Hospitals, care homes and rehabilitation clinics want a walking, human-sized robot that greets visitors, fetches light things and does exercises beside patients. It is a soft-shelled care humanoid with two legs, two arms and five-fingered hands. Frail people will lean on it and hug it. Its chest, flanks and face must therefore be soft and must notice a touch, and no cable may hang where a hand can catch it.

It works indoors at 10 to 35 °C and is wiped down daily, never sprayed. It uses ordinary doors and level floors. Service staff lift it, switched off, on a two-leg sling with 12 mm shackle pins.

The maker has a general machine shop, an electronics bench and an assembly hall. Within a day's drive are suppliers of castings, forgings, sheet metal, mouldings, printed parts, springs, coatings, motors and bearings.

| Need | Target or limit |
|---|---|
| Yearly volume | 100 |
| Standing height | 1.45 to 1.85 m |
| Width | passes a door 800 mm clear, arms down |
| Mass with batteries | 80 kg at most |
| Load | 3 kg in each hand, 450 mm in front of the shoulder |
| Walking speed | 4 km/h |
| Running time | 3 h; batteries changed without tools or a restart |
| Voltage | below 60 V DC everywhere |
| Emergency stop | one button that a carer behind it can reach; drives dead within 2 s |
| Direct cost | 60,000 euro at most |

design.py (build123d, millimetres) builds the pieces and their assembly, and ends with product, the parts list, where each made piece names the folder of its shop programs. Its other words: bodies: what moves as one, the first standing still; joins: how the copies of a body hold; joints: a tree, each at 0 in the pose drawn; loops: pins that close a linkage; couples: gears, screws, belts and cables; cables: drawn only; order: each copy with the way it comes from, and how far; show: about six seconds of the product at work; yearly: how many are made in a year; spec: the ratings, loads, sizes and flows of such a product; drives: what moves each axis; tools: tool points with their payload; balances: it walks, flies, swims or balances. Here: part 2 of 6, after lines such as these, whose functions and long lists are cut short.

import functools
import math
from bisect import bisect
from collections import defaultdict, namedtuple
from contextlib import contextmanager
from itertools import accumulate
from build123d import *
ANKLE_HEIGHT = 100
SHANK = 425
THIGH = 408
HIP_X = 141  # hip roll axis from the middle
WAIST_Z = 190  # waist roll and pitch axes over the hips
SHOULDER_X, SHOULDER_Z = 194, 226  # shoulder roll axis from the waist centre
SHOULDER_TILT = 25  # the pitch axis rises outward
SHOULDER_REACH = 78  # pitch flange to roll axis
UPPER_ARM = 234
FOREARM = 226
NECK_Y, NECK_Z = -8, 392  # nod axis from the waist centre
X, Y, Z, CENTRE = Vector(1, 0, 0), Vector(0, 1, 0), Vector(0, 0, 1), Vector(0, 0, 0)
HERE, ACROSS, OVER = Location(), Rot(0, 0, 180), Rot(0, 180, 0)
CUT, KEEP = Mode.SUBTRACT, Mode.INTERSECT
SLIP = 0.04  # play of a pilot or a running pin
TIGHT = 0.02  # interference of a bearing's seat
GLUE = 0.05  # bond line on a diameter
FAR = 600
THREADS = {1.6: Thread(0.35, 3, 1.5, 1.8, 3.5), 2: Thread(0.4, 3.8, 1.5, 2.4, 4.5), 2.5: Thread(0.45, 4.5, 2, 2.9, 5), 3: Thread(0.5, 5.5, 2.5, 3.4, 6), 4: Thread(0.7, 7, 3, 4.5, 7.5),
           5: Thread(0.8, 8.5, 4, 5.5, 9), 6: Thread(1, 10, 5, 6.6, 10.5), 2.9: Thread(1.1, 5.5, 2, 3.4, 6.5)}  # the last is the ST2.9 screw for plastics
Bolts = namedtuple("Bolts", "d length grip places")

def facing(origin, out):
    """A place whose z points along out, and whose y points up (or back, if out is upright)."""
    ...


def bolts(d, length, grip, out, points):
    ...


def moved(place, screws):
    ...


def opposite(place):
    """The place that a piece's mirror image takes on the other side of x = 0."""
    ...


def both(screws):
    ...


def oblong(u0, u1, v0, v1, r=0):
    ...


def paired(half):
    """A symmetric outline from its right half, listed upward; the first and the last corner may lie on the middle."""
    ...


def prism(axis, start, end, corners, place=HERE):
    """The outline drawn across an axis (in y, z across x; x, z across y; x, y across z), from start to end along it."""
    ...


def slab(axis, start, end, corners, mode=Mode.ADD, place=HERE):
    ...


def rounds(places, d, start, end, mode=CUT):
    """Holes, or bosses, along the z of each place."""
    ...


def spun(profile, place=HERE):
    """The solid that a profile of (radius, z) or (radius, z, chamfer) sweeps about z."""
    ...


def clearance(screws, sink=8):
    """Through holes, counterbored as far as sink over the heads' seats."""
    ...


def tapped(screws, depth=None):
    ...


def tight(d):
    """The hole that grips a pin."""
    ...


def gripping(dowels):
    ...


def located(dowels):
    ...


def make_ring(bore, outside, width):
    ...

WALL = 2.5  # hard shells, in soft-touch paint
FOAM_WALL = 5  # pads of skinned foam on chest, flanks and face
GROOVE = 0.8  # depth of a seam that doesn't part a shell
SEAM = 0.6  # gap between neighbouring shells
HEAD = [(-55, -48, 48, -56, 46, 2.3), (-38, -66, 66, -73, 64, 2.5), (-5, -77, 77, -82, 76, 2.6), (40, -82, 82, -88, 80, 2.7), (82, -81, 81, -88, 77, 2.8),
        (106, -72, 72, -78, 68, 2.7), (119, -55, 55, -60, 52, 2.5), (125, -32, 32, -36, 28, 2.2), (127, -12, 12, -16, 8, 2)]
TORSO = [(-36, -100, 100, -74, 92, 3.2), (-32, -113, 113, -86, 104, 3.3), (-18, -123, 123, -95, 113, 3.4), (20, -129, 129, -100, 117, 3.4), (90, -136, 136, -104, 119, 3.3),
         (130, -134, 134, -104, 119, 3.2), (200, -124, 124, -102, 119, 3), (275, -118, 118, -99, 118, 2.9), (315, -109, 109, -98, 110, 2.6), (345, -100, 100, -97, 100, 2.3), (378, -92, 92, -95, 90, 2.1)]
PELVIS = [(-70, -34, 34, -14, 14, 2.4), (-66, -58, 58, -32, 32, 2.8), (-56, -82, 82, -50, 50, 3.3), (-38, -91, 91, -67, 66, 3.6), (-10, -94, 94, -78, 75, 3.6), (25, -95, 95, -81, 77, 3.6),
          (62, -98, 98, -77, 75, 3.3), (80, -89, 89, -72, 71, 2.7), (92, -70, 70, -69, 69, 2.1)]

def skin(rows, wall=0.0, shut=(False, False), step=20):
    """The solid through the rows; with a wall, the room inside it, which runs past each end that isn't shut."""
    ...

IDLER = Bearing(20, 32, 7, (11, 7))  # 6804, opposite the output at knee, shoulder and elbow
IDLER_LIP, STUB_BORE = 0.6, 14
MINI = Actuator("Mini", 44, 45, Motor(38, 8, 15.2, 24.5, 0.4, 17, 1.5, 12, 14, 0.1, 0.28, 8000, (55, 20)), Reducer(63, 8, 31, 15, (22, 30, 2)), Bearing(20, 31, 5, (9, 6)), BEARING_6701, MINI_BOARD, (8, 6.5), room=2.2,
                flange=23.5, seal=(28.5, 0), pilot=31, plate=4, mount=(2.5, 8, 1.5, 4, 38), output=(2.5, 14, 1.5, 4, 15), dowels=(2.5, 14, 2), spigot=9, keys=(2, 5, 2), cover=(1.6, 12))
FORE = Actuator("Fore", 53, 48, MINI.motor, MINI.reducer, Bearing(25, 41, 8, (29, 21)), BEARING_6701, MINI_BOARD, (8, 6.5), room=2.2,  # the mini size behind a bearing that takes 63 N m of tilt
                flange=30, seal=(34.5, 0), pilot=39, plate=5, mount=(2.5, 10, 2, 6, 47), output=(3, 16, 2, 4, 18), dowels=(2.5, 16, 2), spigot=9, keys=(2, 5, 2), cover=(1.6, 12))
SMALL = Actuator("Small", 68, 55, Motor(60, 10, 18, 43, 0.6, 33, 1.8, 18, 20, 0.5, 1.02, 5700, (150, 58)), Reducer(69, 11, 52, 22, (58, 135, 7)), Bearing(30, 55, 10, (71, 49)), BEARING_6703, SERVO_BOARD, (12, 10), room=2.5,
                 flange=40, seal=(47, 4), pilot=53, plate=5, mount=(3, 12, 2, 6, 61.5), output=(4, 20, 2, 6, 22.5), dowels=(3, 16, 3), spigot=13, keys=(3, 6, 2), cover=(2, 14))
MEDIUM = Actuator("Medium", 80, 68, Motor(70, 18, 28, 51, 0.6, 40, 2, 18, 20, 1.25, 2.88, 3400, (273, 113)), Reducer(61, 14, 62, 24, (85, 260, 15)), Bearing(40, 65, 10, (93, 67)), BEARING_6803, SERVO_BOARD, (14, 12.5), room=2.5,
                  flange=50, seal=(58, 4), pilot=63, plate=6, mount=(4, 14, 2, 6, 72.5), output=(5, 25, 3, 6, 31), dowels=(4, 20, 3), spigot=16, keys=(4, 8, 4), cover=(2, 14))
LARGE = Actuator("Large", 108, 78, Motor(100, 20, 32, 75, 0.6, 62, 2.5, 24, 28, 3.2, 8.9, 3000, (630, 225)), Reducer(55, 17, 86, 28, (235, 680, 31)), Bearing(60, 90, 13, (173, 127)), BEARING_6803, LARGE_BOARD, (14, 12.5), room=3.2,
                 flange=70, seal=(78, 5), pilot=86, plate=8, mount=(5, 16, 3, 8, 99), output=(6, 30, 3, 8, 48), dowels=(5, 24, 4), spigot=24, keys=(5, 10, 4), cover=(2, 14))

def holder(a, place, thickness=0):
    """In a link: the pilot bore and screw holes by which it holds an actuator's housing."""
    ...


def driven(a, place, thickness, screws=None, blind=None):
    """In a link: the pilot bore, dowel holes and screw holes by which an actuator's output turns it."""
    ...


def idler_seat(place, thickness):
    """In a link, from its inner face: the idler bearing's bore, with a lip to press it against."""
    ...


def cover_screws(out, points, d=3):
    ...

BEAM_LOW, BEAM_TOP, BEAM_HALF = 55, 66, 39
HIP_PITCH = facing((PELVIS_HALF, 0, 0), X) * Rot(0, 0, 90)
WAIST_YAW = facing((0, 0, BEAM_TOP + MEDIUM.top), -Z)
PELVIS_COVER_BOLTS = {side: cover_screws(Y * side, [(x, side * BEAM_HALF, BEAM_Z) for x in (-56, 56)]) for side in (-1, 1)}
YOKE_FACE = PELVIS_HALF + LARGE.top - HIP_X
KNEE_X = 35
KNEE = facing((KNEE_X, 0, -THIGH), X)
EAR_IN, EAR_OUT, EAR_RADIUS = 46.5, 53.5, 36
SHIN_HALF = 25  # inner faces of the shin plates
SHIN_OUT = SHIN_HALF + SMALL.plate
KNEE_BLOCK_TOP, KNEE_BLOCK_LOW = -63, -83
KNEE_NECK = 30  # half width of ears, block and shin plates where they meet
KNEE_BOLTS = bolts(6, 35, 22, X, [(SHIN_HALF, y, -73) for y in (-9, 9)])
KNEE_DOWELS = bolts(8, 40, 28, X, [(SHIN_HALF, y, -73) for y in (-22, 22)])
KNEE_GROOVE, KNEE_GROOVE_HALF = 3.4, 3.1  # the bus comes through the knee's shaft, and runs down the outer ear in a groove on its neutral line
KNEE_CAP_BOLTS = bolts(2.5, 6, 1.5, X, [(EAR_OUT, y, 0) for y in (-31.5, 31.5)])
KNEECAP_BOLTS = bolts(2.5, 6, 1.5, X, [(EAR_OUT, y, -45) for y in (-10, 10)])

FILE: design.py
ANKLE_DRIVES = {1: facing((SHIN_HALF, 0, -119), X), -1: facing((-SHIN_HALF, 0, -193), -X)}
SHIN_SPACERS = (-255, -335)
SHIN_SPACER_BOLTS = bolts(4, 10, 1.5, X, [(SHIN_HALF, y, z) for y in (-8, 8) for z in SHIN_SPACERS])
SHIN_BOLTS = both(cover_screws(X, [(SHIN_OUT, -29, -92), (SHIN_OUT, -29, -156)]))
CALF_BOLTS = cover_screws(Y, [(0, 14, z) for z in SHIN_SPACERS])
ANKLE_LEVER = 36
ANKLE_PIN, ROLL_PIN = 10, 8
THRUST_WASHER, AXLE_WASHER = (ANKLE_PIN + 0.1, 24, 1), (5.3, 15, 1.2)  # bore, outside, thickness
ROLL_WASHER, FOOT_LUG = (ROLL_PIN + 0.25, 18, 1.5), 18.2  # the washers lie between the cross and the foot's lugs, their lining toward the cross
CROSS_X, CROSS_Y = SHIN_HALF - THRUST_WASHER[2] - 0.1, FOOT_LUG - ROLL_WASHER[2] - 0.15
FOOT_HALF = 21
BALL_D, BALL_BORE, BALL_WIDTH, BALL_NECK = 16, 8, 14, 10
BALL_BOLT, BALL_THREAD, AXLE_LENGTH = 8, 10, 30  # the M5 screw that keeps a ball on its pin, the depth of its thread, and the foot's pin
CRANK_THICK, CRANK_SWING = 5, (-45, 45)
ROD_END_REACH, ROD_END_THREAD = 36, 16
ROD_D, ROD_THREAD, ROD_PITCH, JAM_NUT = 10, 8, 1.25, 4
ROD_STUD, ROD_RELIEF, ROD_NECK = 19, 2.5, 6.2
ROD_SHOULDER = ROD_END_REACH + JAM_NUT + ROD_RELIEF + 1.5  # from a ball; the 1.5 is thread to set the length by
FOOT_PLATE_TOP, SOLE_TOP, TREAD_TOP = -80, -86, -96
FOOT_BOLTS = bolts(4, 12, 2, -Z, [(x, y, FOOT_PLATE_TOP) for x in (-13, 13) for y in (-36, 35)])


def make_knee_ear(outer):
    """The outer ear is driven by the knee; the inner one holds the idler bearing."""
    face = KNEE_X + LARGE.top
    with BuildPart() as ear:
        slab("x", SHIN_OUT, EAR_OUT, paired([(KNEE_NECK - 6, KNEE_BLOCK_LOW + 6, 6), (45, -44, -20), (0, 0, EAR_RADIUS)]))
        slab("x", SHIN_OUT, EAR_IN, oblong(-50, 50, KNEE_BLOCK_TOP, 50), CUT)
        if outer:
            slab("x", face, EAR_IN, [(0, 0, LARGE.flange / 2)])
            driven(LARGE, Pos(0, 0, THIGH) * KNEE, EAR_OUT - face)
            slab("x", EAR_OUT - KNEE_GROOVE, EAR_OUT, [(0, z, KNEE_GROOVE_HALF) for z in (-8, KNEE_BLOCK_TOP + 1)], CUT)
        else:
            idler_seat(facing((EAR_IN, 0, 0), X), EAR_OUT - EAR_IN)
        clearance(KNEE_BOLTS)
        gripping(KNEE_DOWELS._replace(places=[p * Pos(0, 0, SMALL.plate) for p in KNEE_DOWELS.places]))
        tapped(KNEE_CAP_BOLTS, EAR_OUT - face)
        tapped(KNEECAP_BOLTS, EAR_OUT - face)
    return ear.part


def make_knee_block():
    with BuildPart() as block:
        slab("z", KNEE_BLOCK_LOW, KNEE_BLOCK_TOP, oblong(-SHIN_HALF, SHIN_HALF, -KNEE_NECK, KNEE_NECK, 1))
        tapped(both(KNEE_BOLTS))
        located(both(KNEE_DOWELS))
    return block.part


def make_shin_plate(side):
    """Holds one ankle drive by its face and the other by its tail; drawn on the outer side."""
    own, other = (ANKLE_DRIVES[s].position.Z for s in (side, -side))
    with BuildPart() as plate:
        slab("x", SHIN_HALF, SHIN_OUT, paired([(0, -SHANK, 13), (78, -285, -60), (0, min(own, other), 42), (48, (own + other) / 2, -12), (0, max(own, other), 45), (KNEE_NECK - 5, KNEE_BLOCK_TOP - 5, 5)]))
        holder(SMALL, facing((SHIN_HALF, 0, own), X))
        slab("x", SHIN_HALF, SHIN_OUT, [(0, other, SMALL.od / 2 + 0.1)], CUT)
        slab("x", SHIN_HALF, SHIN_OUT, [(0, -SHANK, tight(ANKLE_PIN) / 2)], CUT)
        clearance(KNEE_BOLTS._replace(grip=SMALL.plate), 0)
        rounds(KNEE_DOWELS.places, KNEE_DOWELS.d + TIGHT, 0, SMALL.plate)
        clearance(SHIN_SPACER_BOLTS)
        tapped(SHIN_BOLTS, SMALL.plate)
        rounds([p * Pos(2 * -p.position.Y, 0, 0) for p in SHIN_BOLTS.places[:2]], SHIN_BOLTS.d, 0, -SMALL.plate)  # the same holes for the other leg
    return plate.part


def make_shin_spacer():
    with BuildPart() as spacer:
        slab("z", -5, 5, oblong(-SHIN_HALF, SHIN_HALF, -14, 14, 1))
        for screws in (both(SHIN_SPACER_BOLTS), CALF_BOLTS):
            tapped(screws._replace(places=[Pos(0, 0, -SHIN_SPACERS[0]) * p for p in screws.places[::2]]))
    return spacer.part


def make_crank(a, radius, eye, thickness, pin, hub=0):
    """Lies on an actuator's output, with its pin offset along y; pin makes that, at the place on the crank's face that it is given."""
    with BuildPart() as crank:
        slab("z", a.top, a.top + thickness, [(0, 0, hub or a.flange / 2), (0, radius, eye)])
        driven(a, HERE, thickness)
        pin(Pos(0, radius, a.top + thickness), thickness)
    return crank.part


def ball_pin(place, _):
    rounds([place], BALL_BORE - TIGHT, 0, BALL_WIDTH - 0.1, Mode.ADD)
    rounds([place], 5, BALL_WIDTH - BALL_THREAD - 1, BALL_WIDTH)  # M5


def make_ankle_crank():
    return make_crank(SMALL, ANKLE_LEVER, 8, CRANK_THICK, ball_pin, hub=16.5)


def make_ankle_cross():
    with BuildPart() as cross:
        slab("x", -CROSS_X, CROSS_X, oblong(-CROSS_Y, CROSS_Y, -13, 13, 5))
        rounds([facing((side * CROSS_X, 0, 0), X * side) for side in (1, -1)], 14 - TIGHT, 0, -12)  # HK1012
        rounds([facing((0, side * CROSS_Y, 0), Y * side) for side in (1, -1)], 12 - TIGHT, 0, -10)  # HK0810
        rounds([facing(CENTRE, X)], ANKLE_PIN + 1, -CROSS_X, CROSS_X)
    return cross.part


def make_foot_bracket():
    lug, low = FOOT_LUG, FOOT_PLATE_TOP
    with BuildPart() as bracket:
        slab("x", -FOOT_HALF, FOOT_HALF, [(-45, low + 1, 1), (43, low + 1, 1), (ANKLE_LEVER, 0, 9), (lug + 3, 6, 3), (lug - 7, -25, -7), (7 - lug, -25, -7), (-lug - 3, 8, 3), (-27, 8, 3), (-42, -28, -12), (-42, -65, 3)])
        slab("x", -FOOT_HALF, FOOT_HALF, oblong(-24, 26, low + 8, -42, 8), CUT)
        rounds([facing(CENTRE, Y)], tight(ROLL_PIN), -50, 50)
        slab("x", -FOOT_HALF, FOOT_HALF, [(ANKLE_LEVER, 0, tight(BALL_BORE) / 2)], CUT)
        tapped(FOOT_BOLTS)
    return bracket.part


def footprint(inset):
    return paired([(0, -136, 41 - inset), (11, -130, 41 - inset), (19, -85, 42 - inset), (19, -17, 42 - inset), (11, 28, 41 - inset), (0, 34, 41 - inset)])


def make_foot_plate():
    with BuildPart() as plate:
        slab("z", SOLE_TOP, FOOT_PLATE_TOP, footprint(1))
        slab("z", SOLE_TOP, FOOT_PLATE_TOP, oblong(-30, 30, -150, -60, 14), CUT)
        clearance(FOOT_BOLTS)
    return plate.part


def make_sole():
    with BuildPart() as sole:
        slab("z", TREAD_TOP, SOLE_TOP, footprint(0))
        rounds(FOOT_BOLTS.places, 10, 0, 30)  # shoe and sole come off with the plate
    return sole.part


def make_tread(heel):
    with BuildPart() as tread:
        slab("z", -ANKLE_HEIGHT, TREAD_TOP, footprint(3))
        slab("z", -ANKLE_HEIGHT, TREAD_TOP, oblong(-70, 70, 15, 90) if heel else oblong(-70, 70, -190, -45), KEEP)
        rounds(FOOT_BOLTS.places, 10, 0, 30)
    return tread.part


def make_rod_end():
    """The ball's centre is the origin, its bore lies along y and the shank points down."""
    inner, floor = ROD_THREAD / 2, ROD_END_THREAD - ROD_END_REACH
    with BuildPart() as end:
        slab("y", -2.6, 2.6, [(0, 0, 10.5)])
        add(spun([(inner, -ROD_END_REACH), (6.25, -ROD_END_REACH), (6.25, floor), (2.5, -13), (2.5, -9), (0, -9), (0, floor), (inner, floor)]))
        Sphere(BALL_D / 2 + 0.03, mode=CUT)
    return end.part


def make_rod_end_ball():
    with BuildPart() as ball:
        Sphere(BALL_D / 2, rotation=(90, 0, 0))
        slab("y", -BALL_WIDTH / 2, BALL_WIDTH / 2, [(0, 0, BALL_NECK / 2)])
        slab("y", -FAR, FAR, [(0, 0, BALL_BORE / 2)], CUT)
    return ball.part


def make_button_screw(length):
    """ISO 7380 M5."""
    with BuildPart() as bolt:
        add(spun([(0, -length), (2.5, -length, 0.6), (2.5, 0), (4.75, 0), (4.75, 0.4), (4.3, 1.1), (1.9, 2.75), (0, 2.75)]))
        with BuildSketch(Plane.XY.offset(2.75)):
            RegularPolygon(1.5, 6, major_radius=False)
        extrude(amount=-1.6, mode=CUT)
    return bolt.part


def make_ankle_axle():
    """With an M5 thread in each end, for the screws and washers that keep it in the shin plates."""
    r, floor = ANKLE_PIN / 2, SHIN_OUT - BALL_THREAD
    with BuildPart() as axle:
        add(spun([(0, -floor), (2.5, -floor), (2.5, -SHIN_OUT), (r, -SHIN_OUT, 0.5), (r, SHIN_OUT, 0.5), (2.5, SHIN_OUT), (2.5, floor), (0, floor)]))
    return axle.part


def make_foot_axle():
    """ISO 8735, with its M5 thread at z = 0."""
    with BuildPart() as axle:
        add(spun([(0, -AXLE_LENGTH), (BALL_BORE / 2, -AXLE_LENGTH, 0.8), (BALL_BORE / 2, 0, 0.3), (2.5, 0), (2.5, -BALL_THREAD), (0, -BALL_THREAD)]))
    return axle.part


def make_jam_nut():
    with BuildPart() as nut:
        with BuildSketch():
            RegularPolygon(6.5, 6, major_radius=False)
            Circle(ROD_THREAD / 2, mode=CUT)
        extrude(amount=JAM_NUT)
    return nut.part


def rod_eyes(side):
    """The ball centres of an ankle rod when standing straight: on the crank, and on the foot."""
    return (Vector(side * (SHIN_HALF + SMALL.top + CRANK_THICK + BALL_WIDTH / 2), ANKLE_LEVER, ANKLE_DRIVES[side].position.Z),
            Vector(side * (FOOT_HALF + BALL_WIDTH / 2), ANKLE_LEVER, -SHANK))


def rod_length(side):
    crank, foot = rod_eyes(side)
    return round((crank - foot).length - 2 * ROD_SHOULDER, 1)


def make_ankle_rod(side):
    half = rod_length(side) / 2
    stud = [(ROD_D / 2, half), (ROD_NECK / 2, half), (ROD_NECK / 2, half + ROD_RELIEF), (ROD_THREAD / 2, half + ROD_RELIEF), (ROD_THREAD / 2, half + ROD_STUD, 0.6), (0, half + ROD_STUD)]
    with BuildPart() as rod:
        add(spun([(r, -z, *chamfer) for r, z, *chamfer in reversed(stud)] + stud))
    return rod.part


# ---------------------------------------------------------------- waist, chest and neck: frames
POST_Y, POST_HALF, POST_FOOT, POST_COLLAR = -41, 53, 8, 42.5
CUP_TOP, CUP_FLANGE, CUP_RADIUS, CUP_BORE = 142, 10, 44, MEDIUM.od + 0.4
WAIST_ROLL = facing((0, POST_Y, WAIST_Z), -Y)
POST_BOLTS = both(bolts(5, 16, POST_FOOT, Z, [(POST_HALF - 6, y, CUP_TOP) for y in (-20, 20)]))
POST_DOWELS = both(bolts(5, 16, POST_FOOT, Z, [(POST_HALF - 6, -6, CUP_TOP)]))
COLUMN_BOLTS = both(cover_screws(X, [(POST_HALF, 8, CUP_TOP - CUP_FLANGE / 2)]))
SPINE_IN = 43
SPINE_OUT = SPINE_IN + MEDIUM.plate
CHEEK_IN, CHEEK_OUT = SPINE_OUT + 1, SPINE_OUT + 16
WAIST_LINK, WAIST_LEVER, WAIST_PIN = 106, 32, 12
LINK_SINK = 4  # how far the shoulder of a link's screw enters crank and gimbal
WAIST_PITCH = facing((SPINE_IN, 0, WAIST_LINK), X)
CHEST_HALF, CHEST_PLATE = 43, 4
CHEST_FACE = CHEST_HALF + CHEST_PLATE
DECK_TOP = 292
NECK_YAW = facing((0, NECK_Y, DECK_TOP - MINI.plate), Z)
TILT = Rot(0, 90 - SHOULDER_TILT, 0)  # z along the shoulder's pitch axis
SHOULDER = Pos(SHOULDER_X, 0, SHOULDER_Z) * TILT
SHOULDER_PITCH = Pos(0, 0, -SHOULDER_REACH - SMALL.top)
SLEEVE_RADIUS, SLEEVE_FOOT, SLEEVE_END = 38.5, -128, -140
TRIM_AT, TRIM_WIDTH, TRIM_D = -SHOULDER_REACH - 9, 8, 80
SLEEVE_BOLTS = {side: bolts(5, 14, CHEST_PLATE, Y * side, [(x, side * CHEST_HALF, (SLEEVE_FOOT + SLEEVE_END) / 2) for x in (-32, 32)]) for side in (-1, 1)}
SPINE_BOLTS = {side: bolts(3, 12, CHEST_PLATE, Y * side, [(SPINE_IN + MEDIUM.plate / 2, side * CHEST_HALF, z) for z in (155, 225, 270)]) for side in (-1, 1)}
DECK_BOLTS = bolts(4, 12, 2, X, [(SPINE_IN, y, DECK_TOP - 5) for y in (-30, 30)])
TIE_Y, TIE_Z = 18, 58  # the tie keeps the spine plates apart on their pins
TIE_BOLTS = bolts(5, 12, 3, X, [(SPINE_IN, TIE_Y, TIE_Z)])
COLLAR_BOLTS = cover_screws(-Y, [(x, -CHEST_FACE, 252) for x in (-57, 57)])._replace(grip=4)
PANEL_BOLTS = cover_screws(-Y, [(-98, -CHEST_FACE, 100), (98, -CHEST_FACE, 100), (0, -CHEST_FACE, 230)])._replace(grip=4)
BACK_BOLTS = cover_screws(Y, [(x, CHEST_FACE, z) for x in (-98, 98) for z in (64, 100)])._replace(grip=4)
DOOR_STUDS = bolts(4, 6, 0, Y, [(x, CHEST_FACE, z) for x in (-86, 86) for z in (118, 284)])  # the door's magnets hold on their heads
MAGNET = (6, 3)
HOIST_X, HOIST_Z, HOIST_EYE = 82, 322, 13  # the robot hangs by these two eyes while it has no power
REAR_COLLAR_BOLTS = cover_screws(Y, [(x, CHEST_FACE, 303) for x in (-74, 74)])._replace(grip=4)
COMPUTER_AT = facing((0, -CHEST_FACE, 102), -Y)
COMPUTER_BOLTS = bolts(3, 6, 2, -Y, [(x, -CHEST_FACE, z) for x in (-56, 56) for z in (70, 134)])
STANDOFF = 6
POWER_BOARD_SIZE, POWER_BOARD_HOLES = (142, 72), [(x, y) for x in (-56, 56) for y in (-31, 31)]
PACK_SOCKETS, STOP_SOCKET, BUTTON_SOCKET, CHARGE_SOCKET = [(-10, 11), (10, 11)], (0, 0), (0, -8), (0, -17)
BRANCH_SOCKETS = {"left leg": (16.5, -1), "right leg": (-16.5, -1), "left arm": (17, -12), "right arm": (-17, -12), "neck": (17, -21), "waist": (-17, -21)}
COMPUTER_SOCKET, RESISTOR_SOCKETS, FAN_SOCKETS, LIGHT_SOCKETS = (0, -31), [(-44, -31), (44, -31)], [(-65, 30), (65, 30)], [(-45, 31), (45, 31)]
POWER_BOARD_AT = facing((0, -CHEST_FACE - STANDOFF, 186), -Y)
POWER_BOARD_BOLTS = Bolts(3, 12, STANDOFF + 1.6, [POWER_BOARD_AT * Pos(x, y, -STANDOFF) for x, y in POWER_BOARD_HOLES])
LIGHTS = [facing((x, -CHEST_FACE, 233), -Y) for x in (-29, 29)]
# Air comes in at the hem and through the door. Two fans blow it through the computer's fins, and two in the rear collar draw it past boards, drives and packs and out.
FAN_HALF, FAN_BORE, FAN_HOLES = 20, 38, [Pos(16 * side, 16 * side, 0) for side in (1, -1)]
FAN_THICK, EXHAUST_THICK, SINK_TOP, FIN_DEPTH, FIN_PITCH = 10, 20, 28, 14, 3
FAN_X = (-26, 26)
FANS = [COMPUTER_AT * Pos(x, 0, SINK_TOP) for x in FAN_X]
FAN_BOLTS = Bolts(3, 14, FAN_THICK, [place * hole for place in FANS for hole in FAN_HOLES])
EXHAUST = facing((40, 86, 318), -Y) * Rot(0, 0, 90)
EXHAUST_BOLTS = Bolts(2.9, 32, EXHAUST_THICK, [EXHAUST * FAN_HOLES[1], EXHAUST * Rot(0, 0, 90) * FAN_HOLES[0]])  # the lower two, which a driver reaches under the neck's well
CLIP_AT = facing((-SPINE_OUT, 0, 38), -X) * Rot(0, 0, -15)  # keeps the legs' and the waist's buses beside the pitch axis, where the bay can't come
CLIP_BORE, CLIP_BAND, CLIP_REACH = 12.7, 1.2, 14
CLIP_BOLTS = Bolts(4, 8, 2 * CLIP_BAND, [CLIP_AT])
BAY_HALF, BAY_LOW, BAY_TOP, BAY_DEPTH, BAY_SIDE, BAY_SHEET, SHELF_Z = 80, -12, 290, 44, 24, 1.5, 208
BAY_BOLTS = bolts(3, 5, BAY_SHEET, Y, [(x, CHEST_FACE, z) for x in (-30, 30) for z in (68, 272)])
SHELF_BOLTS = bolts(3, 6, 2 * BAY_SHEET, Y, [(x, CHEST_FACE, SHELF_Z + 14) for x in (-30, 30)])
PACK_WIDTH, PACK_Y0, PACK_Y1 = 155.6, 54, 104  # seven cells of size 21700 across, and two deep
PACKS = {"Large pack": (BAY_LOW + BAY_SHEET, SHELF_Z - 0.2, 150), "Small pack": (SHELF_Z + BAY_SHEET, BAY_TOP - BAY_SHEET - 0.2, 254)}  # from, to, socket's height
SOCKET_EAR = 1.5
SOCKET_BOLTS = bolts(3, 6, BAY_SHEET + SOCKET_EAR, Y, [(x, CHEST_FACE, z) for _, _, z in PACKS.values() for x in (-27, 27)])
LUG_X, LUG_Z, LUG_THICK = 85.5, {"Large pack": 98, "Small pack": 258}, 5  # each pack is drawn by two thumb screws onto posts on the chest plate
POST_LENGTH = 25
PACK_POSTS = bolts(3, 6, 0, Y, [(x, CHEST_FACE, z) for z in LUG_Z.values() for x in (-LUG_X, LUG_X)])
RESISTORS = [facing((x, -CHEST_FACE, 100), -Y) for x in (-77, 77)]
RESISTOR_HOLES = [Pos(10.7 * side, 19.85 * side, 0) for side in (1, -1)]
RESISTOR_BOLTS = Bolts(3, 6, 2, [place * hole for place in RESISTORS for hole in RESISTOR_HOLES])


def make_waist_cup():
    """A tube round the yaw drive, which takes the upper body's moment down to that drive's screws."""
    with BuildPart() as cup:
        slab("z", BEAM_TOP + 1, CUP_TOP, [(0, 0, CUP_RADIUS)])
        slab("z", CUP_TOP - CUP_FLANGE, CUP_TOP, paired([(0, 0, CUP_RADIUS), *[(p.position.X, p.position.Y, 6) for p in POST_BOLTS.places[:2]], (0, 0, CUP_RADIUS)]))
        rounds([WAIST_YAW], CUP_BORE, 0, -FAR)
        holder(MEDIUM, WAIST_YAW)
        tapped(POST_BOLTS, CUP_FLANGE)
        rounds(POST_DOWELS.places, POST_DOWELS.d + TIGHT, 0, -CUP_FLANGE)
        tapped(COLUMN_BOLTS)
    return cup.part


def make_waist_post():
    """A pillow block: a tube round the roll drive, on two feet."""
    front, back, foot = POST_Y - MEDIUM.plate, 26, CUP_TOP + POST_FOOT
    with BuildPart() as post:
        slab("y", front, back, paired([(POST_HALF, CUP_TOP, 0), (POST_HALF, foot, 0), (41, foot + 8.5, -8.5), (0, WAIST_Z, POST_COLLAR)]))
        for side in (1, -1):
            slab("z", CUP_TOP, foot + 9, [(side * x, y, 0) for x, y in ((34, front), (POST_HALF, front), (POST_HALF, -back))[::side]], CUT)  # inside the round sleeve
        slab("z", CUP_TOP, WAIST_Z - POST_COLLAR, oblong(-25, 25, front, back), CUT)  # the yaw drive's cables
        slab("y", back - 3, back, oblong(-FAR, FAR, WAIST_Z + 30, FAR), CUT)  # the battery bay passes here in a deep bow
        rounds([WAIST_ROLL], CUP_BORE, 0, -FAR)
        holder(MEDIUM, WAIST_ROLL)
        clearance(POST_BOLTS, 0)
        rounds(POST_DOWELS.places, tight(POST_DOWELS.d), 0, POST_FOOT)
    return post.part


def waist_pin(place, thickness):
    rounds([place], 8, 0, -LINK_SINK)
    rounds([place], 6, 0, -thickness)  # M6


def make_waist_gimbal():
    face, low, top, hub = POST_Y - MEDIUM.top, -18, 14, 10
    with BuildPart() as gimbal:
        slab("y", face - 13, face, paired([(0, 0, 25), (26, low - 8, -8), (CHEEK_OUT, low, 0), (CHEEK_OUT, top, 0), (CHEEK_IN, top, 0), (0, 0, 25)]))
        slab("z", -FAR, FAR, oblong(-37, 37, face - 40, face - hub), CUT)  # for the sleeve's screen
        for side in (1, -1):
            slab("x", side * CHEEK_IN, side * CHEEK_OUT, [(0, 0, top - 1), (face, top, 0), (face, low, 0)])
        driven(MEDIUM, Pos(0, 0, -WAIST_Z) * WAIST_ROLL, hub)
        slab("x", -CHEEK_OUT, CHEEK_OUT, [(0, 0, tight(WAIST_PIN) / 2)], CUT)
        waist_pin(facing((CHEEK_OUT, -WAIST_LEVER, 0), X), CHEEK_OUT - CHEEK_IN)
    return gimbal.part


def make_waist_crank():
    return make_crank(MEDIUM, WAIST_LEVER, 9, CHEEK_OUT - SPINE_IN - MEDIUM.top, waist_pin)


def make_link(length, eye, hole, thickness):
    shank, neck = eye * 0.6, eye * 1.3
    with BuildPart() as link:
        slab("z", 0, thickness, [(0, 0, eye), (neck, -shank - eye, -eye), (length - neck, -shank - eye, -eye), (length, 0, eye), (length - neck, shank + eye, -eye), (neck, shank + eye, -eye)])
        rounds([HERE, Pos(length, 0, 0)], hole, 0, thickness)
    return link.part


def make_spine_plate():
    with BuildPart() as plate:
        slab("x", SPINE_IN, SPINE_OUT, paired([(0, 0, 13), (0, WAIST_LINK, CHEST_HALF), (CHEST_HALF - 1, DECK_TOP - 1, 1)]))
        holder(MEDIUM, WAIST_PITCH)
        slab("x", SPINE_IN, SPINE_OUT, oblong(-26, 26, 156, 272, 12), CUT)
        slab("x", SPINE_IN, SPINE_OUT, [(0, 0, WAIST_PIN / 2 + 1)], CUT)  # for its bush
        clearance(DECK_BOLTS)
        clearance(TIE_BOLTS._replace(places=[Pos(0, y, 0) * TIE_BOLTS.places[0] for y in (0, -2 * TIE_Y)]))  # one for either side
        for screws in SPINE_BOLTS.values():
            tapped(screws)
        tapped(moved(ACROSS, CLIP_BOLTS), MEDIUM.plate)
    return plate.part


def make_spine_tie():
    with BuildPart() as tie:
        slab("z", TIE_Z - 5, TIE_Z + 5, oblong(-SPINE_IN, SPINE_IN, TIE_Y - 6, TIE_Y + 6, 1))
        tapped(both(TIE_BOLTS))
    return tie.part


def make_chest_plate(side):
    """The front plate (side -1) carries the electronics, the rear one the battery bay and the hoisting eyes."""
    y0, y1 = side * CHEST_HALF, side * CHEST_FACE
    own = (COLLAR_BOLTS, PANEL_BOLTS, COMPUTER_BOLTS, POWER_BOARD_BOLTS, RESISTOR_BOLTS) if side < 0 else (BACK_BOLTS, DOOR_STUDS, PACK_POSTS, REAR_COLLAR_BOLTS, BAY_BOLTS, SHELF_BOLTS, SOCKET_BOLTS)
    top = [(57, DECK_TOP - 6, 6)] if side < 0 else [(86, 258, 6), (HOIST_X, HOIST_Z, 12), (58, DECK_TOP + 8, -8)]
    with BuildPart() as plate:
        slab("y", y0, y1, paired([(98, 64, 7), (98, 108, 7), (85, 215, -20), *top]))
        slab("y", y0, y1, oblong(-22, 22, 80, 205, 10), CUT)
        slab("y", y0, y1, [(0, 260, 18.5)], CUT)
        for x in (-HOIST_X, HOIST_X):
            slab("y", y0, y1, [(x, HOIST_Z, HOIST_EYE / 2)], CUT)
        clearance(both(SPINE_BOLTS[side]), 0)
        clearance(both(moved(SHOULDER, SLEEVE_BOLTS[side])), 0)
        for screws in own:
            tapped(screws, CHEST_PLATE)
    return plate.part


def make_neck_deck():
    with BuildPart() as deck:
        slab("z", DECK_TOP - 10, DECK_TOP, oblong(-SPINE_IN, SPINE_IN, -40, 40, 1))
        rounds([NECK_YAW], MINI.od + 1, 0, -10)
        holder(MINI, NECK_YAW)
        tapped(both(DECK_BOLTS))
    return deck.part


def make_shoulder_sleeve():
    front = -SHOULDER_REACH - 1
    with BuildPart() as sleeve:
        slab("z", SLEEVE_END, SLEEVE_FOOT, oblong(-40, 40, -CHEST_HALF, CHEST_HALF, 2))
        rounds([HERE], 2 * SLEEVE_RADIUS, SLEEVE_FOOT, front, Mode.ADD)
        rounds([SHOULDER_PITCH], SMALL.od + 0.4, 0, SLEEVE_END)
        holder(SMALL, SHOULDER_PITCH)
        for screws in SLEEVE_BOLTS.values():
            tapped(screws)
    return sleeve.part


NECK_FOOT = DECK_TOP + MINI.top - MINI.plate - NECK_Z
NECK_BASE = Pos(0, -NECK_Y, -NECK_Z) * NECK_YAW
NECK_BOLTS = moved(NECK_BASE, MINI.output._replace(length=20, grip=7.5))  # no counterbore reaches in beside the post
NOD_X = 23
NOD = facing((NOD_X, 0, 0), X)
CARRIER_Y0, CARRIER_Y1 = -31, -27
EYE_Z = 72
FACE_BOLTS = bolts(2.9, 13, CARRIER_Y1 - CARRIER_Y0, Y, [(x, CARRIER_Y0, z) for x, z in ((-42, 30), (42, 30), (0, 92))])
SKULL_BOLTS = cover_screws(Y, [(x, CARRIER_Y1, 46) for x in (-14, 14)])._replace(grip=4)
CAMERA_SPACER = 16  # brings the depth camera close behind the eyes
CAMERA_AT = facing((0, CARRIER_Y0 - CAMERA_SPACER, EYE_Z), -Y)
CAMERA_BOLTS = bolts(3, 25, CARRIER_Y1 - CARRIER_Y0 + CAMERA_SPACER, Y, [(x, CARRIER_Y0 - CAMERA_SPACER, EYE_Z) for x in (-22.5, 22.5)])
MICROPHONES = [facing((x, CARRIER_Y0, z), -Y) for x in (-24, 24) for z in (34, 94)]


def make_trim_ring():
    bore = SLEEVE_RADIUS + GLUE
    with BuildPart() as ring:
        add(spun([(bore, 0, 0.2), (TRIM_D / 2, 0, 0.4), (TRIM_D / 2, TRIM_WIDTH, 0.4), (bore, TRIM_WIDTH, 0.2)]))
    return ring.part


def make_neck_post():
    outside, front, back = NOD_X + MINI.plate, -14, 10
    with BuildPart() as post:
        slab("z", NECK_FOOT, NECK_FOOT + NECK_BOLTS.grip, [(0, 0, 13), (NOD_X - 4, front, 0), (outside, front, 0), (outside, back, 0), (NOD_X - 4, back, 0)])
        slab("x", NOD_X - 4, outside, [(front, NECK_FOOT, 0), (back, NECK_FOOT, 0), (back + 20, -35, -20), (0, 0, MINI.ring), (front - 20, -35, -20)])
        slab("x", NOD_X - 4, NOD_X, [(0, 0, MINI.ring + 0.2)], CUT)
        slab("x", NOD_X - 4, NOD_X, oblong(-50, 50, -19, 50), CUT)
        driven(MINI, NECK_BASE, NECK_BOLTS.grip, NECK_BOLTS)
        holder(MINI, NOD)
    return post.part


def make_head_carrier():
    face = NOD_X + MINI.top
    with BuildPart() as carrier:
        slab("y", CARRIER_Y0, CARRIER_Y1, paired([(42, 30, 8), (42, 80, 8), (24, 98, 7)]))
        slab("x", face, face + 4, [(0, 0, 13), (CARRIER_Y1 + 6, 64, -6), (CARRIER_Y1, 70, 0), (CARRIER_Y0, 70, 0), (CARRIER_Y0, 22, 0)])
        driven(MINI, NOD, 4)
        clearance(FACE_BOLTS, 0)
        clearance(CAMERA_BOLTS, 0)
        tapped(SKULL_BOLTS, CARRIER_Y1 - CARRIER_Y0)
        rounds(MICROPHONES, 6.1, 0, CARRIER_Y0 - CARRIER_Y1)
    return carrier.part


# ---------------------------------------------------------------- arms: frames
SHOULDER_ROLL_Y = -28.5
YOKE_BOLTS = moved(SHOULDER_PITCH, SMALL.output._replace(length=25, grip=9))  # no counterbore reaches in beside the ring
YOKE_NECK, LUG_HALF, ARM_BUS_Z = 22, 23, -42
YOKE_SLEEVE, YOKE_SLEEVE_RADIUS = 12, 37
SHOULDER_ROLL = facing((0, SHOULDER_ROLL_Y, 0), -Y)
HOOD_BOLTS = cover_screws(-X, [(-YOKE_NECK, SHOULDER_ROLL_Y + 1, z) for z in (-72, -63)], 2.5)
TWIST_Z, TWIST_RING = -106, 7
ARM_TWIST = facing((0, 0, TWIST_Z), -Z)
LUG_IN = SMALL.top - SHOULDER_ROLL_Y
LUG_OUT = LUG_IN + 6.5
CHEEK_FACE = LUG_IN + IDLER.width
SHOULDER_STUB = LUG_IN - IDLER_LIP - SHOULDER_ROLL_Y - SMALL.length
SHOULDER_COVER_BOLTS = {side: cover_screws(Y * side, [(x, y, -95) for x in (-8, 8)], 2.5) for side, y in ((-1, -LUG_OUT), (1, CHEEK_FACE))}
CHEEK_BOLTS = bolts(3, 8, 2.5, Y, [(x, LUG_IN, TWIST_Z - TWIST_RING / 2) for x in (-7, 0, 7)])
CHEEK_HALF, LUG_RADIUS = 17, 21
FORK_IN, FORK_OUT, FORK_RADIUS = 31, 38, 22
ARM_HUB_TOP = TWIST_Z - TWIST_RING - 1
FORK_BOLTS = bolts(4, 12, 3, X, [(FORK_IN, y, ARM_HUB_TOP - 5) for y in (-6.5, 6.5)])
FORK_DOWELS = bolts(5, 16, FORK_OUT - FORK_IN, X, [(FORK_IN, y, ARM_HUB_TOP - 5) for y in (-15, 15)])
ARM_COVER_BOLTS = {side: cover_screws(Y * side, [(x, side * 21, ARM_HUB_TOP - 5) for x in (-16, 16)]) for side in (-1, 1)}
ELBOW_CAP_BOLTS = bolts(2.5, 6, 1.5, X, [(FORK_OUT, y, 27 - UPPER_ARM) for y in (-6, 6)])
ELBOW_X = FORK_IN - SMALL.top
ELBOW_STUB = FORK_IN - IDLER_LIP + ELBOW_X - SMALL.length
ELBOW = facing((ELBOW_X, 0, 0), X)
ELBOW_CASE = ELBOW * Rot(0, 0, 30)
FOREARM_TWIST = facing((0, 0, -88), -Z) * Rot(0, 0, 90)
ELBOW_NECK, TWIST_LIFT = {-1: -9, 1: 20}, 8
ELBOW_FOOT, ELBOW_STRUT_HALF, ELBOW_TAIL = 34, 9, ELBOW_X - SMALL.length  # bracket and strut stand so far out on the twist drive's ring
ELBOW_STRUT_BOLTS = bolts(3, 8, 2, -Z, [(ELBOW_TAIL, y, FOREARM_TWIST.position.Z) for y in (-5, 5)])
CUFF_BOLTS = {side: cover_screws(Y * side, [(ELBOW_X + SMALL.plate, y, z) for z in (-58, -72)], 2.5) for side, y in ELBOW_NECK.items()}
FOREARM_TOP = FOREARM_TWIST.position.Z - FORE.top
FOREARM_HUB = 10
FOREARM_HUB_Z = FOREARM_TOP - 5.5
WRIST_DRIVE_X, WRIST_DRIVE_Z = 16, -132

WRIST_PITCH = facing((WRIST_DRIVE_X, 0, WRIST_DRIVE_Z), X)
WRIST_LEVER, WRIST_PIN = 17, 6
YOKE_IN, YOKE_OUT = 22.3, 27.3
TINE_IN, TINE_OUT = 28.4, 32.4
BRIDGE_TOP, BRIDGE_LOW, BRIDGE_HALF = -161, -183, 6.5
FOREARM_BOLTS = {1: bolts(4, 12, FORE.plate, X, [(WRIST_DRIVE_X, y, FOREARM_HUB_Z) for y in (-13, 13)]), -1: bolts(4, 12, TINE_OUT - TINE_IN, -X, [(-TINE_IN, y, FOREARM_HUB_Z) for y in (-13, 13)])}
BRIDGE_BOLTS = {1: bolts(4, 20, 12, X, [(WRIST_DRIVE_X, 0, z) for z in (BRIDGE_TOP - 6, BRIDGE_LOW + 6)]), -1: bolts(4, 12, TINE_OUT - TINE_IN, -X, [(-TINE_IN, 0, z) for z in (BRIDGE_TOP - 6, BRIDGE_LOW + 6)])}
FOREARM_COVER_BOLTS = {side: cover_screws(Y * side, [(x, side * 20, FOREARM_HUB_Z) for x in (-12, 3)]) for side in (-1, 1)}
WRIST_ROLL_Y = -19
WRIST_ROLL = facing((0, WRIST_ROLL_Y, 0), -Y)
PALM_TOP = -33
HAND_PLATE, HAND_BASE = 7, 6
HAND_BOLTS = bolts(2.9, 13, 3.5, Z, [(x, y, PALM_TOP) for x, y in ((-8, -17), (1, -8), (-8, 2), (-4, 18))])


def make_shoulder_yoke():
    """Drawn with z along the pitch axis. A sleeve round the roll drive backs the ring, so that all its screws share the tilt."""
    face, front, back, base = -SHOULDER_REACH, SHOULDER_ROLL_Y - SMALL.plate, SHOULDER_ROLL_Y + YOKE_SLEEVE, YOKE_BOLTS.grip
    with BuildPart() as yoke:
        slab("z", face, face + base, [(0, 0, YOKE_NECK), (-YOKE_NECK, front, 0), (YOKE_NECK, front, 0)])
        slab("y", front, back, [(-YOKE_NECK, face, 0), (YOKE_NECK, face, 0), (YOKE_NECK + 20, -40, -20), (0, 0, YOKE_SLEEVE_RADIUS), (-YOKE_NECK - 20, -40, -20)])
        slab("y", SHOULDER_ROLL_Y, back, [(0, 0, SMALL.od / 2 + 0.3)], CUT)
        slab("y", SHOULDER_ROLL_Y + 6, back, [(YOKE_NECK + 12, -55, 15)], CUT)  # room for the twist drive's tail, with the arm at the body
        driven(SMALL, SHOULDER_PITCH, base, YOKE_BOLTS)
        holder(SMALL, SHOULDER_ROLL)
        tapped(HOOD_BOLTS)
    return yoke.part


def cover_way():
    """Where the upper arm's lower cover turns round the bracket."""
    add(make_ring(2 * LUG_OUT + 0.6, 120, TWIST_RING + 3).moved(Pos(0, 0, TWIST_Z - TWIST_RING)), mode=CUT)


def make_arm_bracket():
    """With the arm cheek it forms a fork round the roll drive."""
    low, root = TWIST_Z - TWIST_RING, LUG_HALF + 5
    with BuildPart() as bracket:
        slab("z", low, TWIST_Z, paired([(root, -LUG_OUT, 0), (root, -LUG_IN, 0), (0, 0, SMALL.ring), (CHEEK_HALF, LUG_IN, 0)]))
        slab("y", -LUG_OUT, -LUG_IN, [(-LUG_HALF, low, 0), (LUG_HALF, low, 0), (0, 0, LUG_RADIUS)])
        slab("y", -LUG_OUT, -LUG_IN, [(0, ARM_BUS_Z, 4.5)], CUT)
        cover_way()
        driven(SMALL, SHOULDER_ROLL, LUG_OUT - LUG_IN)
        holder(SMALL, ARM_TWIST, TWIST_RING)
        tapped(SHOULDER_COVER_BOLTS[-1], LUG_OUT - LUG_IN)
        tapped(CHEEK_BOLTS)
    return bracket.part


def make_arm_cheek():
    low = TWIST_Z - TWIST_RING
    with BuildPart() as cheek:
        slab("y", LUG_IN, CHEEK_FACE, [(-CHEEK_HALF, low, 0), (CHEEK_HALF, low, 0), (0, 0, LUG_RADIUS)])
        cover_way()
        idler_seat(facing((0, LUG_IN, 0), Y), CHEEK_FACE - LUG_IN)
        tapped(SHOULDER_COVER_BOLTS[1], CHEEK_FACE - LUG_IN)
        clearance(CHEEK_BOLTS)
    return cheek.part


def make_arm_hub():
    with BuildPart() as hub:
        slab("z", ARM_HUB_TOP - 10, ARM_HUB_TOP, oblong(-FORK_IN, FORK_IN, -21, 21, 2))
        rounds([ARM_TWIST], SMALL.flange, SMALL.top, TWIST_Z - ARM_HUB_TOP, Mode.ADD)
        driven(SMALL, ARM_TWIST, TWIST_Z - SMALL.top - ARM_HUB_TOP + 10)
        for screws in (both(FORK_BOLTS), *ARM_COVER_BOLTS.values()):
            tapped(screws)
        located(both(FORK_DOWELS))
    return hub.part


def make_elbow_ear(outer):
    with BuildPart() as ear:
        slab("x", FORK_IN, FORK_OUT, paired([(0, -UPPER_ARM, FORK_RADIUS), (32, 30 - UPPER_ARM, -20), (15, ARM_HUB_TOP - 5, 5)]))
        if outer:
            driven(SMALL, Pos(0, 0, -UPPER_ARM) * ELBOW, FORK_OUT - FORK_IN)
        else:
            idler_seat(facing((FORK_IN, 0, -UPPER_ARM), X), FORK_OUT - FORK_IN)
        clearance(FORK_BOLTS)
        gripping(FORK_DOWELS)
        tapped(ELBOW_CAP_BOLTS, FORK_OUT - FORK_IN)
    return ear.part


def make_elbow_bracket():
    ring, inside, outside, (front, back), foot = FOREARM_TWIST.position.Z, FORE.body / 2 + 0.5, ELBOW_X + SMALL.plate, ELBOW_NECK.values(), 15  # the forearm's covers turn round the foot
    low = ring - FORE.plate
    with BuildPart() as bracket:
        slab("x", inside, ELBOW_FOOT, [(-foot, low, 0), (foot, low, 0), (foot, ring, 0), (back, ring + 10, 0), (back + 20, -42, -20), (0, 0, SMALL.ring), (front - 6, -40, -6),
                                        (front - 6, ring + 6.5, -6), (-foot, ring, 0)])
        slab("x", inside, ELBOW_X, oblong(-50, 50, -SMALL.ring, 50), CUT)
        slab("x", inside, FORE.ring, oblong(-50, 50, ring, ring + TWIST_LIFT + 0.5 - FORE.z_web), CUT)  # for the twist drive's bearing, which comes in from the side
        slab("x", outside, ELBOW_FOOT, oblong(-50, 50, -44, 50), CUT)
        slab("z", low, ring, paired([(0, 0, FORE.ring), (ELBOW_FOOT, -foot, 0), (ELBOW_FOOT, foot, 0), (0, 0, FORE.ring)]))
        holder(SMALL, ELBOW_CASE)
        holder(FORE, FOREARM_TWIST)
        clearance(ELBOW_STRUT_BOLTS)
        for screws in CUFF_BOLTS.values():
            tapped(screws)
    return bracket.part


def make_elbow_strut():
    """Slides on the elbow drive's tail and stands on the bracket's ring, so that the forearm hangs between two cheeks."""
    ring = FOREARM_TWIST.position.Z
    with BuildPart() as strut:
        slab("x", -ELBOW_FOOT, -FORE.ring, paired([(ELBOW_STRUT_HALF, ring, 0), (ELBOW_STRUT_HALF + 6, -39, -6), (0, 0, SMALL.ring)]))
        slab("x", -ELBOW_FOOT, ELBOW_TAIL, oblong(-50, 50, ring + 10, 50), CUT)
        slab("x", ELBOW_TAIL, -FORE.ring, [(0, 0, SMALL.od / 2 + SLIP)], CUT)
        tapped(ELBOW_STRUT_BOLTS)
    return strut.part


def make_forearm_hub():
    with BuildPart() as hub:
        slab("z", FOREARM_TOP - FOREARM_HUB, FOREARM_TOP, oblong(-TINE_IN, WRIST_DRIVE_X, -20, 20, 2))
        driven(FORE, FOREARM_TWIST, FOREARM_HUB)
        for screws in (*FOREARM_BOLTS.values(), *FOREARM_COVER_BOLTS.values()):
            tapped(screws)
    return hub.part


def tine_outline():
    """Waisted over the pivot, where the link's eye swings in."""
    return paired([(0, -FOREARM, 6.7), (10.1, 13 - FOREARM, -6), (BRIDGE_HALF - 6, 26 - FOREARM, 6), (BRIDGE_HALF + 12, BRIDGE_TOP - 7, -12), (0, WRIST_DRIVE_Z, FORE.ring), (13, FOREARM_HUB_Z, 5.5)])


def make_forearm_outer_plate():
    """Steps outward under the wrist's pitch drive, so that the link runs behind it."""
    with BuildPart() as plate:
        slab("x", WRIST_DRIVE_X, TINE_OUT, tine_outline())
        slab("x", WRIST_DRIVE_X + FORE.plate, TINE_OUT, oblong(-30, 30, BRIDGE_TOP, 0), CUT)
        for side in (1, -1):
            slab("x", WRIST_DRIVE_X + FORE.plate, TINE_OUT, oblong(*sorted((side * BRIDGE_HALF, side * 30)), BRIDGE_LOW, BRIDGE_TOP), CUT)
        slab("x", WRIST_DRIVE_X, TINE_IN, oblong(-30, 30, -FOREARM - 10, BRIDGE_LOW), CUT)
        holder(FORE, WRIST_PITCH)
        slab("x", TINE_IN, TINE_OUT, [(0, -FOREARM, WRIST_PIN / 2 + 1)], CUT)
        clearance(FOREARM_BOLTS[1], 0)
        clearance(BRIDGE_BOLTS[1])
    return plate.part


def make_forearm_inner_plate():
    with BuildPart() as plate:
        slab("x", -TINE_OUT, -TINE_IN, tine_outline())
        slab("x", -TINE_OUT, -TINE_IN, [(0, WRIST_DRIVE_Z, FORE.body / 2 + 0.3)], CUT)  # round the drive's tail
        slab("x", -TINE_OUT, -TINE_IN, [(0, -FOREARM, WRIST_PIN / 2 + 1)], CUT)
        for screws in (FOREARM_BOLTS, BRIDGE_BOLTS):
            clearance(screws[-1], 0)
    return plate.part


def make_forearm_bridge():
    with BuildPart() as bridge:
        slab("y", -BRIDGE_HALF, BRIDGE_HALF, oblong(-TINE_IN, WRIST_DRIVE_X, BRIDGE_LOW, BRIDGE_TOP, 1))
        for screws in BRIDGE_BOLTS.values():
            tapped(screws)
    return bridge.part


def wrist_pin(place, thickness):
    rounds([place], 5, 0, -thickness)  # M5


def make_wrist_yoke():
    cheek = 9
    with BuildPart() as yoke:
        slab("y", WRIST_ROLL_Y - MINI.plate, WRIST_ROLL_Y, paired([(0, 0, MINI.ring), (YOKE_OUT, -cheek, 0), (YOKE_OUT, cheek, 0), (0, 0, MINI.ring)]))
        for side in (1, -1):
            slab("x", side * YOKE_IN, side * YOKE_OUT, [(WRIST_LEVER, 0, 6), (WRIST_ROLL_Y, cheek, 0), (WRIST_ROLL_Y, -cheek, 0)])
            slab("x", side * YOKE_IN, side * YOKE_OUT, [(0, 0, tight(WRIST_PIN) / 2)], CUT)
            wrist_pin(facing((side * YOKE_OUT, WRIST_LEVER, 0), X * side), YOKE_OUT - YOKE_IN)
        holder(MINI, WRIST_ROLL)
    return yoke.part


def make_wrist_crank():
    return make_crank(FORE, WRIST_LEVER, 6, YOKE_OUT - WRIST_DRIVE_X - FORE.top, wrist_pin)


def make_hand_bracket():
    face = WRIST_ROLL_Y - MINI.top
    with BuildPart() as bracket:
        slab("y", face - HAND_PLATE, face, [(0, 0, 12), (-12, PALM_TOP, 0), (12, PALM_TOP, 0)])
        slab("z", PALM_TOP, PALM_TOP + HAND_BASE, [(-12, face - HAND_PLATE, 0), (12, face - HAND_PLATE, 0), (6, 18, 6), (-6, 18, 6)])
        driven(MINI, WRIST_ROLL, HAND_PLATE)
        clearance(HAND_BOLTS, HAND_BASE - HAND_BOLTS.grip)
        rounds([Pos(5, 10, PALM_TOP)], 7.5, 0, HAND_BASE)  # for the plug of the hand's cable
    return bracket.part


# ---------------------------------------------------------------- covers
KNEE_BARREL, KNEE_HALF, KNEE_DISC = 60, 46, 39
ELBOW_BARREL, ELBOW_DISC = 38.5, 37
VAMP_SEAM = -18
NECK_WELL = 92
SCOOP = [(-112, -42, 42, -44, 44, 2), (-107, -52, 52, -62, 62, 2.2), (-94, -60, 60, -82, 82, 2.3), (-66, -66, 66, -104, 104, 2.4), (-20, -72, 72, -124, 124, 2.4)]  # along the shoulder's pitch axis
PANEL_ARCH, PANEL_ARCH_Z, PANEL_TOP = 50, 190, 118
BADGE, BADGE_Z = 64, 182
COLLAR_SEAM = 296
COLLAR_DIMPLE, COLLAR_DIMPLE_Z = 10, 276
PANEL_RISE = 1.2  # of the chest pad's middle
DOOR_HALF, FLANK_PAD_X = 92, 104
STOP_AT = facing((0, 113, 316), Y)  # on the back
FLANK_SEAT = facing((113, 93, 140), X + Y)  # of the power button on the left, and of the charge socket on the right
STOP_PANEL, PANEL_HOLE = 3, 16.2
SPEAKER_AT = facing((0, -92, BADGE_Z), -Y)
HEAD_SEAM, HEAD_WIDEST = 12, -4
NOSE, NOSE_Z, MOUTH_Z = 21, 40, 12
PANE, PANE_PLAY = 1.5, 0.15  # clear sheet in front of the cameras
EYE_PANE, EYE_PANE_Y = [(x, EYE_Z + 0.5, 6) for x in (25, 39)], -74
NOSE_AT, NOSE_PANE = facing((0, -87, NOSE_Z), -Y), 16
FACE_CAMERA_LENS, FACE_CAMERA_LENGTH = 14, 30
FACE_CAMERA_AT = NOSE_AT * Pos(0, 0, -FACE_CAMERA_LENGTH - 0.5)


def cylinder(place, d, start, end):
    return Solid.make_cylinder(d / 2, abs(end - start)).moved(place * Pos(0, 0, min(start, end)))


def torso(depth):
    """What lies so deep under the torso's skin."""
    return skin(TORSO, depth, (True, False))


def head(depth):
    return skin(HEAD, depth, (False, True))


def touch_seat(body, z, across, out):
    """The floor of a sensor's pocket in the shell behind a pad, at a height and a distance from the middle, on the side that faces out."""
    start = Vector(across, 0, z) if out.Y else Vector(0, across, z)
    point, normal = max(body(FOAM_WALL).find_intersection_points(Axis(start, out)), key=lambda hit: hit[0].dot(out))
    return facing(point - normal * TOUCH_POCKET, normal)


# A touch squeezes the film between pad and shell
TOUCH_D, TOUCH_THICK, TOUCH_POCKET, TOUCH_LEAD = 10, 1, 0.6, Pos(0, -3.5, 0)
TOUCH = {"Chest panel": [[touch_seat(torso, z, x, -Y) for z, xs in ((20, (-100, -50, 0, 50, 100)), (65, (90, 45, 0, -45, -90)), (120, (-54, -18, 18, 54))) for x in xs]],
         "Flank cover": [[touch_seat(torso, z, y, X) for z, y in ((30, 20), (30, 60), (84, 60), (84, 20))]],
         "Face shell": [[touch_seat(head, z, x, -Y) for z, x in chain] for chain in (((14, -56), (0, -32), (-20, 0), (0, 32), (14, 56)), ((102, -44), (110, -16), (110, 16), (102, 44)))]}


def touch_pockets(cover):
    seats = [seat for chain in TOUCH[cover] for seat in chain]
    rounds(seats, TOUCH_D + 0.4, 0, 2)
    rounds([seat * TOUCH_LEAD for seat in seats], 2.5, 0, -3)


def padding(form, voids):
    with BuildPart() as pad:
        add(form)
        for void in voids:
            add(void, mode=CUT)
    return pad.part


def outside(region):
    return Solid.make_box(FAR, FAR, FAR, Plane((-FAR / 2, -FAR / 2, -FAR / 4))).cut(region)


def groove(body, line):
    """Cuts a seam where the thin wall line passes the skin; body gives what lies at a depth under it."""
    add(line.cut(body(GROOVE)), mode=CUT)


def trace(axis, start, end, corners, width=1):
    """A thin wall along an outline."""
    return prism(axis, start, end, grown(corners, width / 2)).cut(prism(axis, start, end, grown(corners, -width / 2)))


def hollowed(room, *sets):
    """Takes the room out of a cover, but leaves a boss for each screw, with its hole and a well for the head."""
    places = [(p, THREADS[s.d]) for s in sets for p in s.places]
    add(room.cut(*[cylinder(p, t.sink + 3.6, 0, 120) for p, t in places]) if places else room, mode=CUT)
    for screws in sets:
        rounds(screws.places, THREADS[screws.d].clear, -1, screws.grip + 1)
        rounds(screws.places, THREADS[screws.d].sink + 0.4, screws.grip, 120)


def half(shell, side, seam=0):
    """The front (side -1) or the rear shell."""
    with BuildPart() as part:
        add(shell)
        slab("y", seam - side * FAR, seam + side * SEAM / 2, oblong(-FAR, FAR, -FAR, FAR), CUT)
    return part.part


def portion(shell, keep, *cuts):
    with BuildPart() as part:
        add(shell)
        add(keep, mode=KEEP)
        for cut in cuts:
            add(cut, mode=CUT)
    return part.part


def mirrored(piece):
    with BuildPart() as part:
        add(mirror(piece, Plane.YZ, mode=Mode.PRIVATE))
    return part.part


def grown(corners, by):
    return [(u, v, r + by) for u, v, r in corners]


def sector(angle, z=0, offset=0):
    """What lies behind a plane through a lateral hinge at height z, turned by angle from the upright."""
    return prism("x", -FAR, FAR, oblong(-offset, FAR, -FAR, FAR), Pos(0, 0, z) * Rot(angle, 0, 0))


@functools.cache
def pelvis_shell():
    def crotch(wall):
        """The thighs come up here when the legs cross."""
        return [prism("y", -FAR, FAR, [(side * x, z + wall, 0) for x, z in ((20, -71), (100, -80), (100, -49))[::side]]) for side in (1, -1)]

    with BuildPart() as shell:
        add(skin(PELVIS).cut(*crotch(0)))
        hollowed(skin(PELVIS, WALL, (True, False)).cut(*crotch(WALL)), *PELVIS_COVER_BOLTS.values())
        rounds([HIP_PITCH, opposite(HIP_PITCH)], 2 * LARGE.ring + 5, -12, 30)
    return shell.part


def make_pelvis_cover(side):
    with BuildPart() as cover:
        add(half(pelvis_shell(), side))
        if side > 0:
            slab("z", -FAR, FAR, oblong(*(x * (HIP_X + YOKE_FACE - 0.7) for x in (-1, 1)), -FAR, FAR), KEEP)  # the hip yokes swing past here
    return cover.part


def make_waist_sleeve():
    """A screen on top hides the gimbal."""
    low, step, top, wide, slim, flat, screen = PELVIS[-1][0] + 1, 120, 158, 67, 63, -55.5, -61.5
    before = lambda y, z: prism("x", -FAR, FAR, [(y - 13, z, 0), (y - 10, z + 15, 10), (y, top + 1, 0), (-FAR, top + 1, 0)])
    with BuildPart() as sleeve:
        add(spun([(0, low), (wide, low, 2), (wide, step, 2.5), (slim, step), (slim, top, 1), (0, top)]))
        add(before(flat, low + 3), mode=CUT)  # the chest's hem comes down here in a bow
        slab("z", top - WALL, top, oblong(-30, 30, screen, -40, 1))
        hollowed(spun([(0, low), (wide - WALL, low), (wide - WALL, step - 6), (slim - WALL, step - 2), (slim - WALL, top), (0, top)]).cut(before(flat + 2, low + 1)), COLUMN_BOLTS)
        slab("y", screen, screen + WALL, paired([(29, top, 0), (23, top + 14, 6)]))
    return sleeve.part
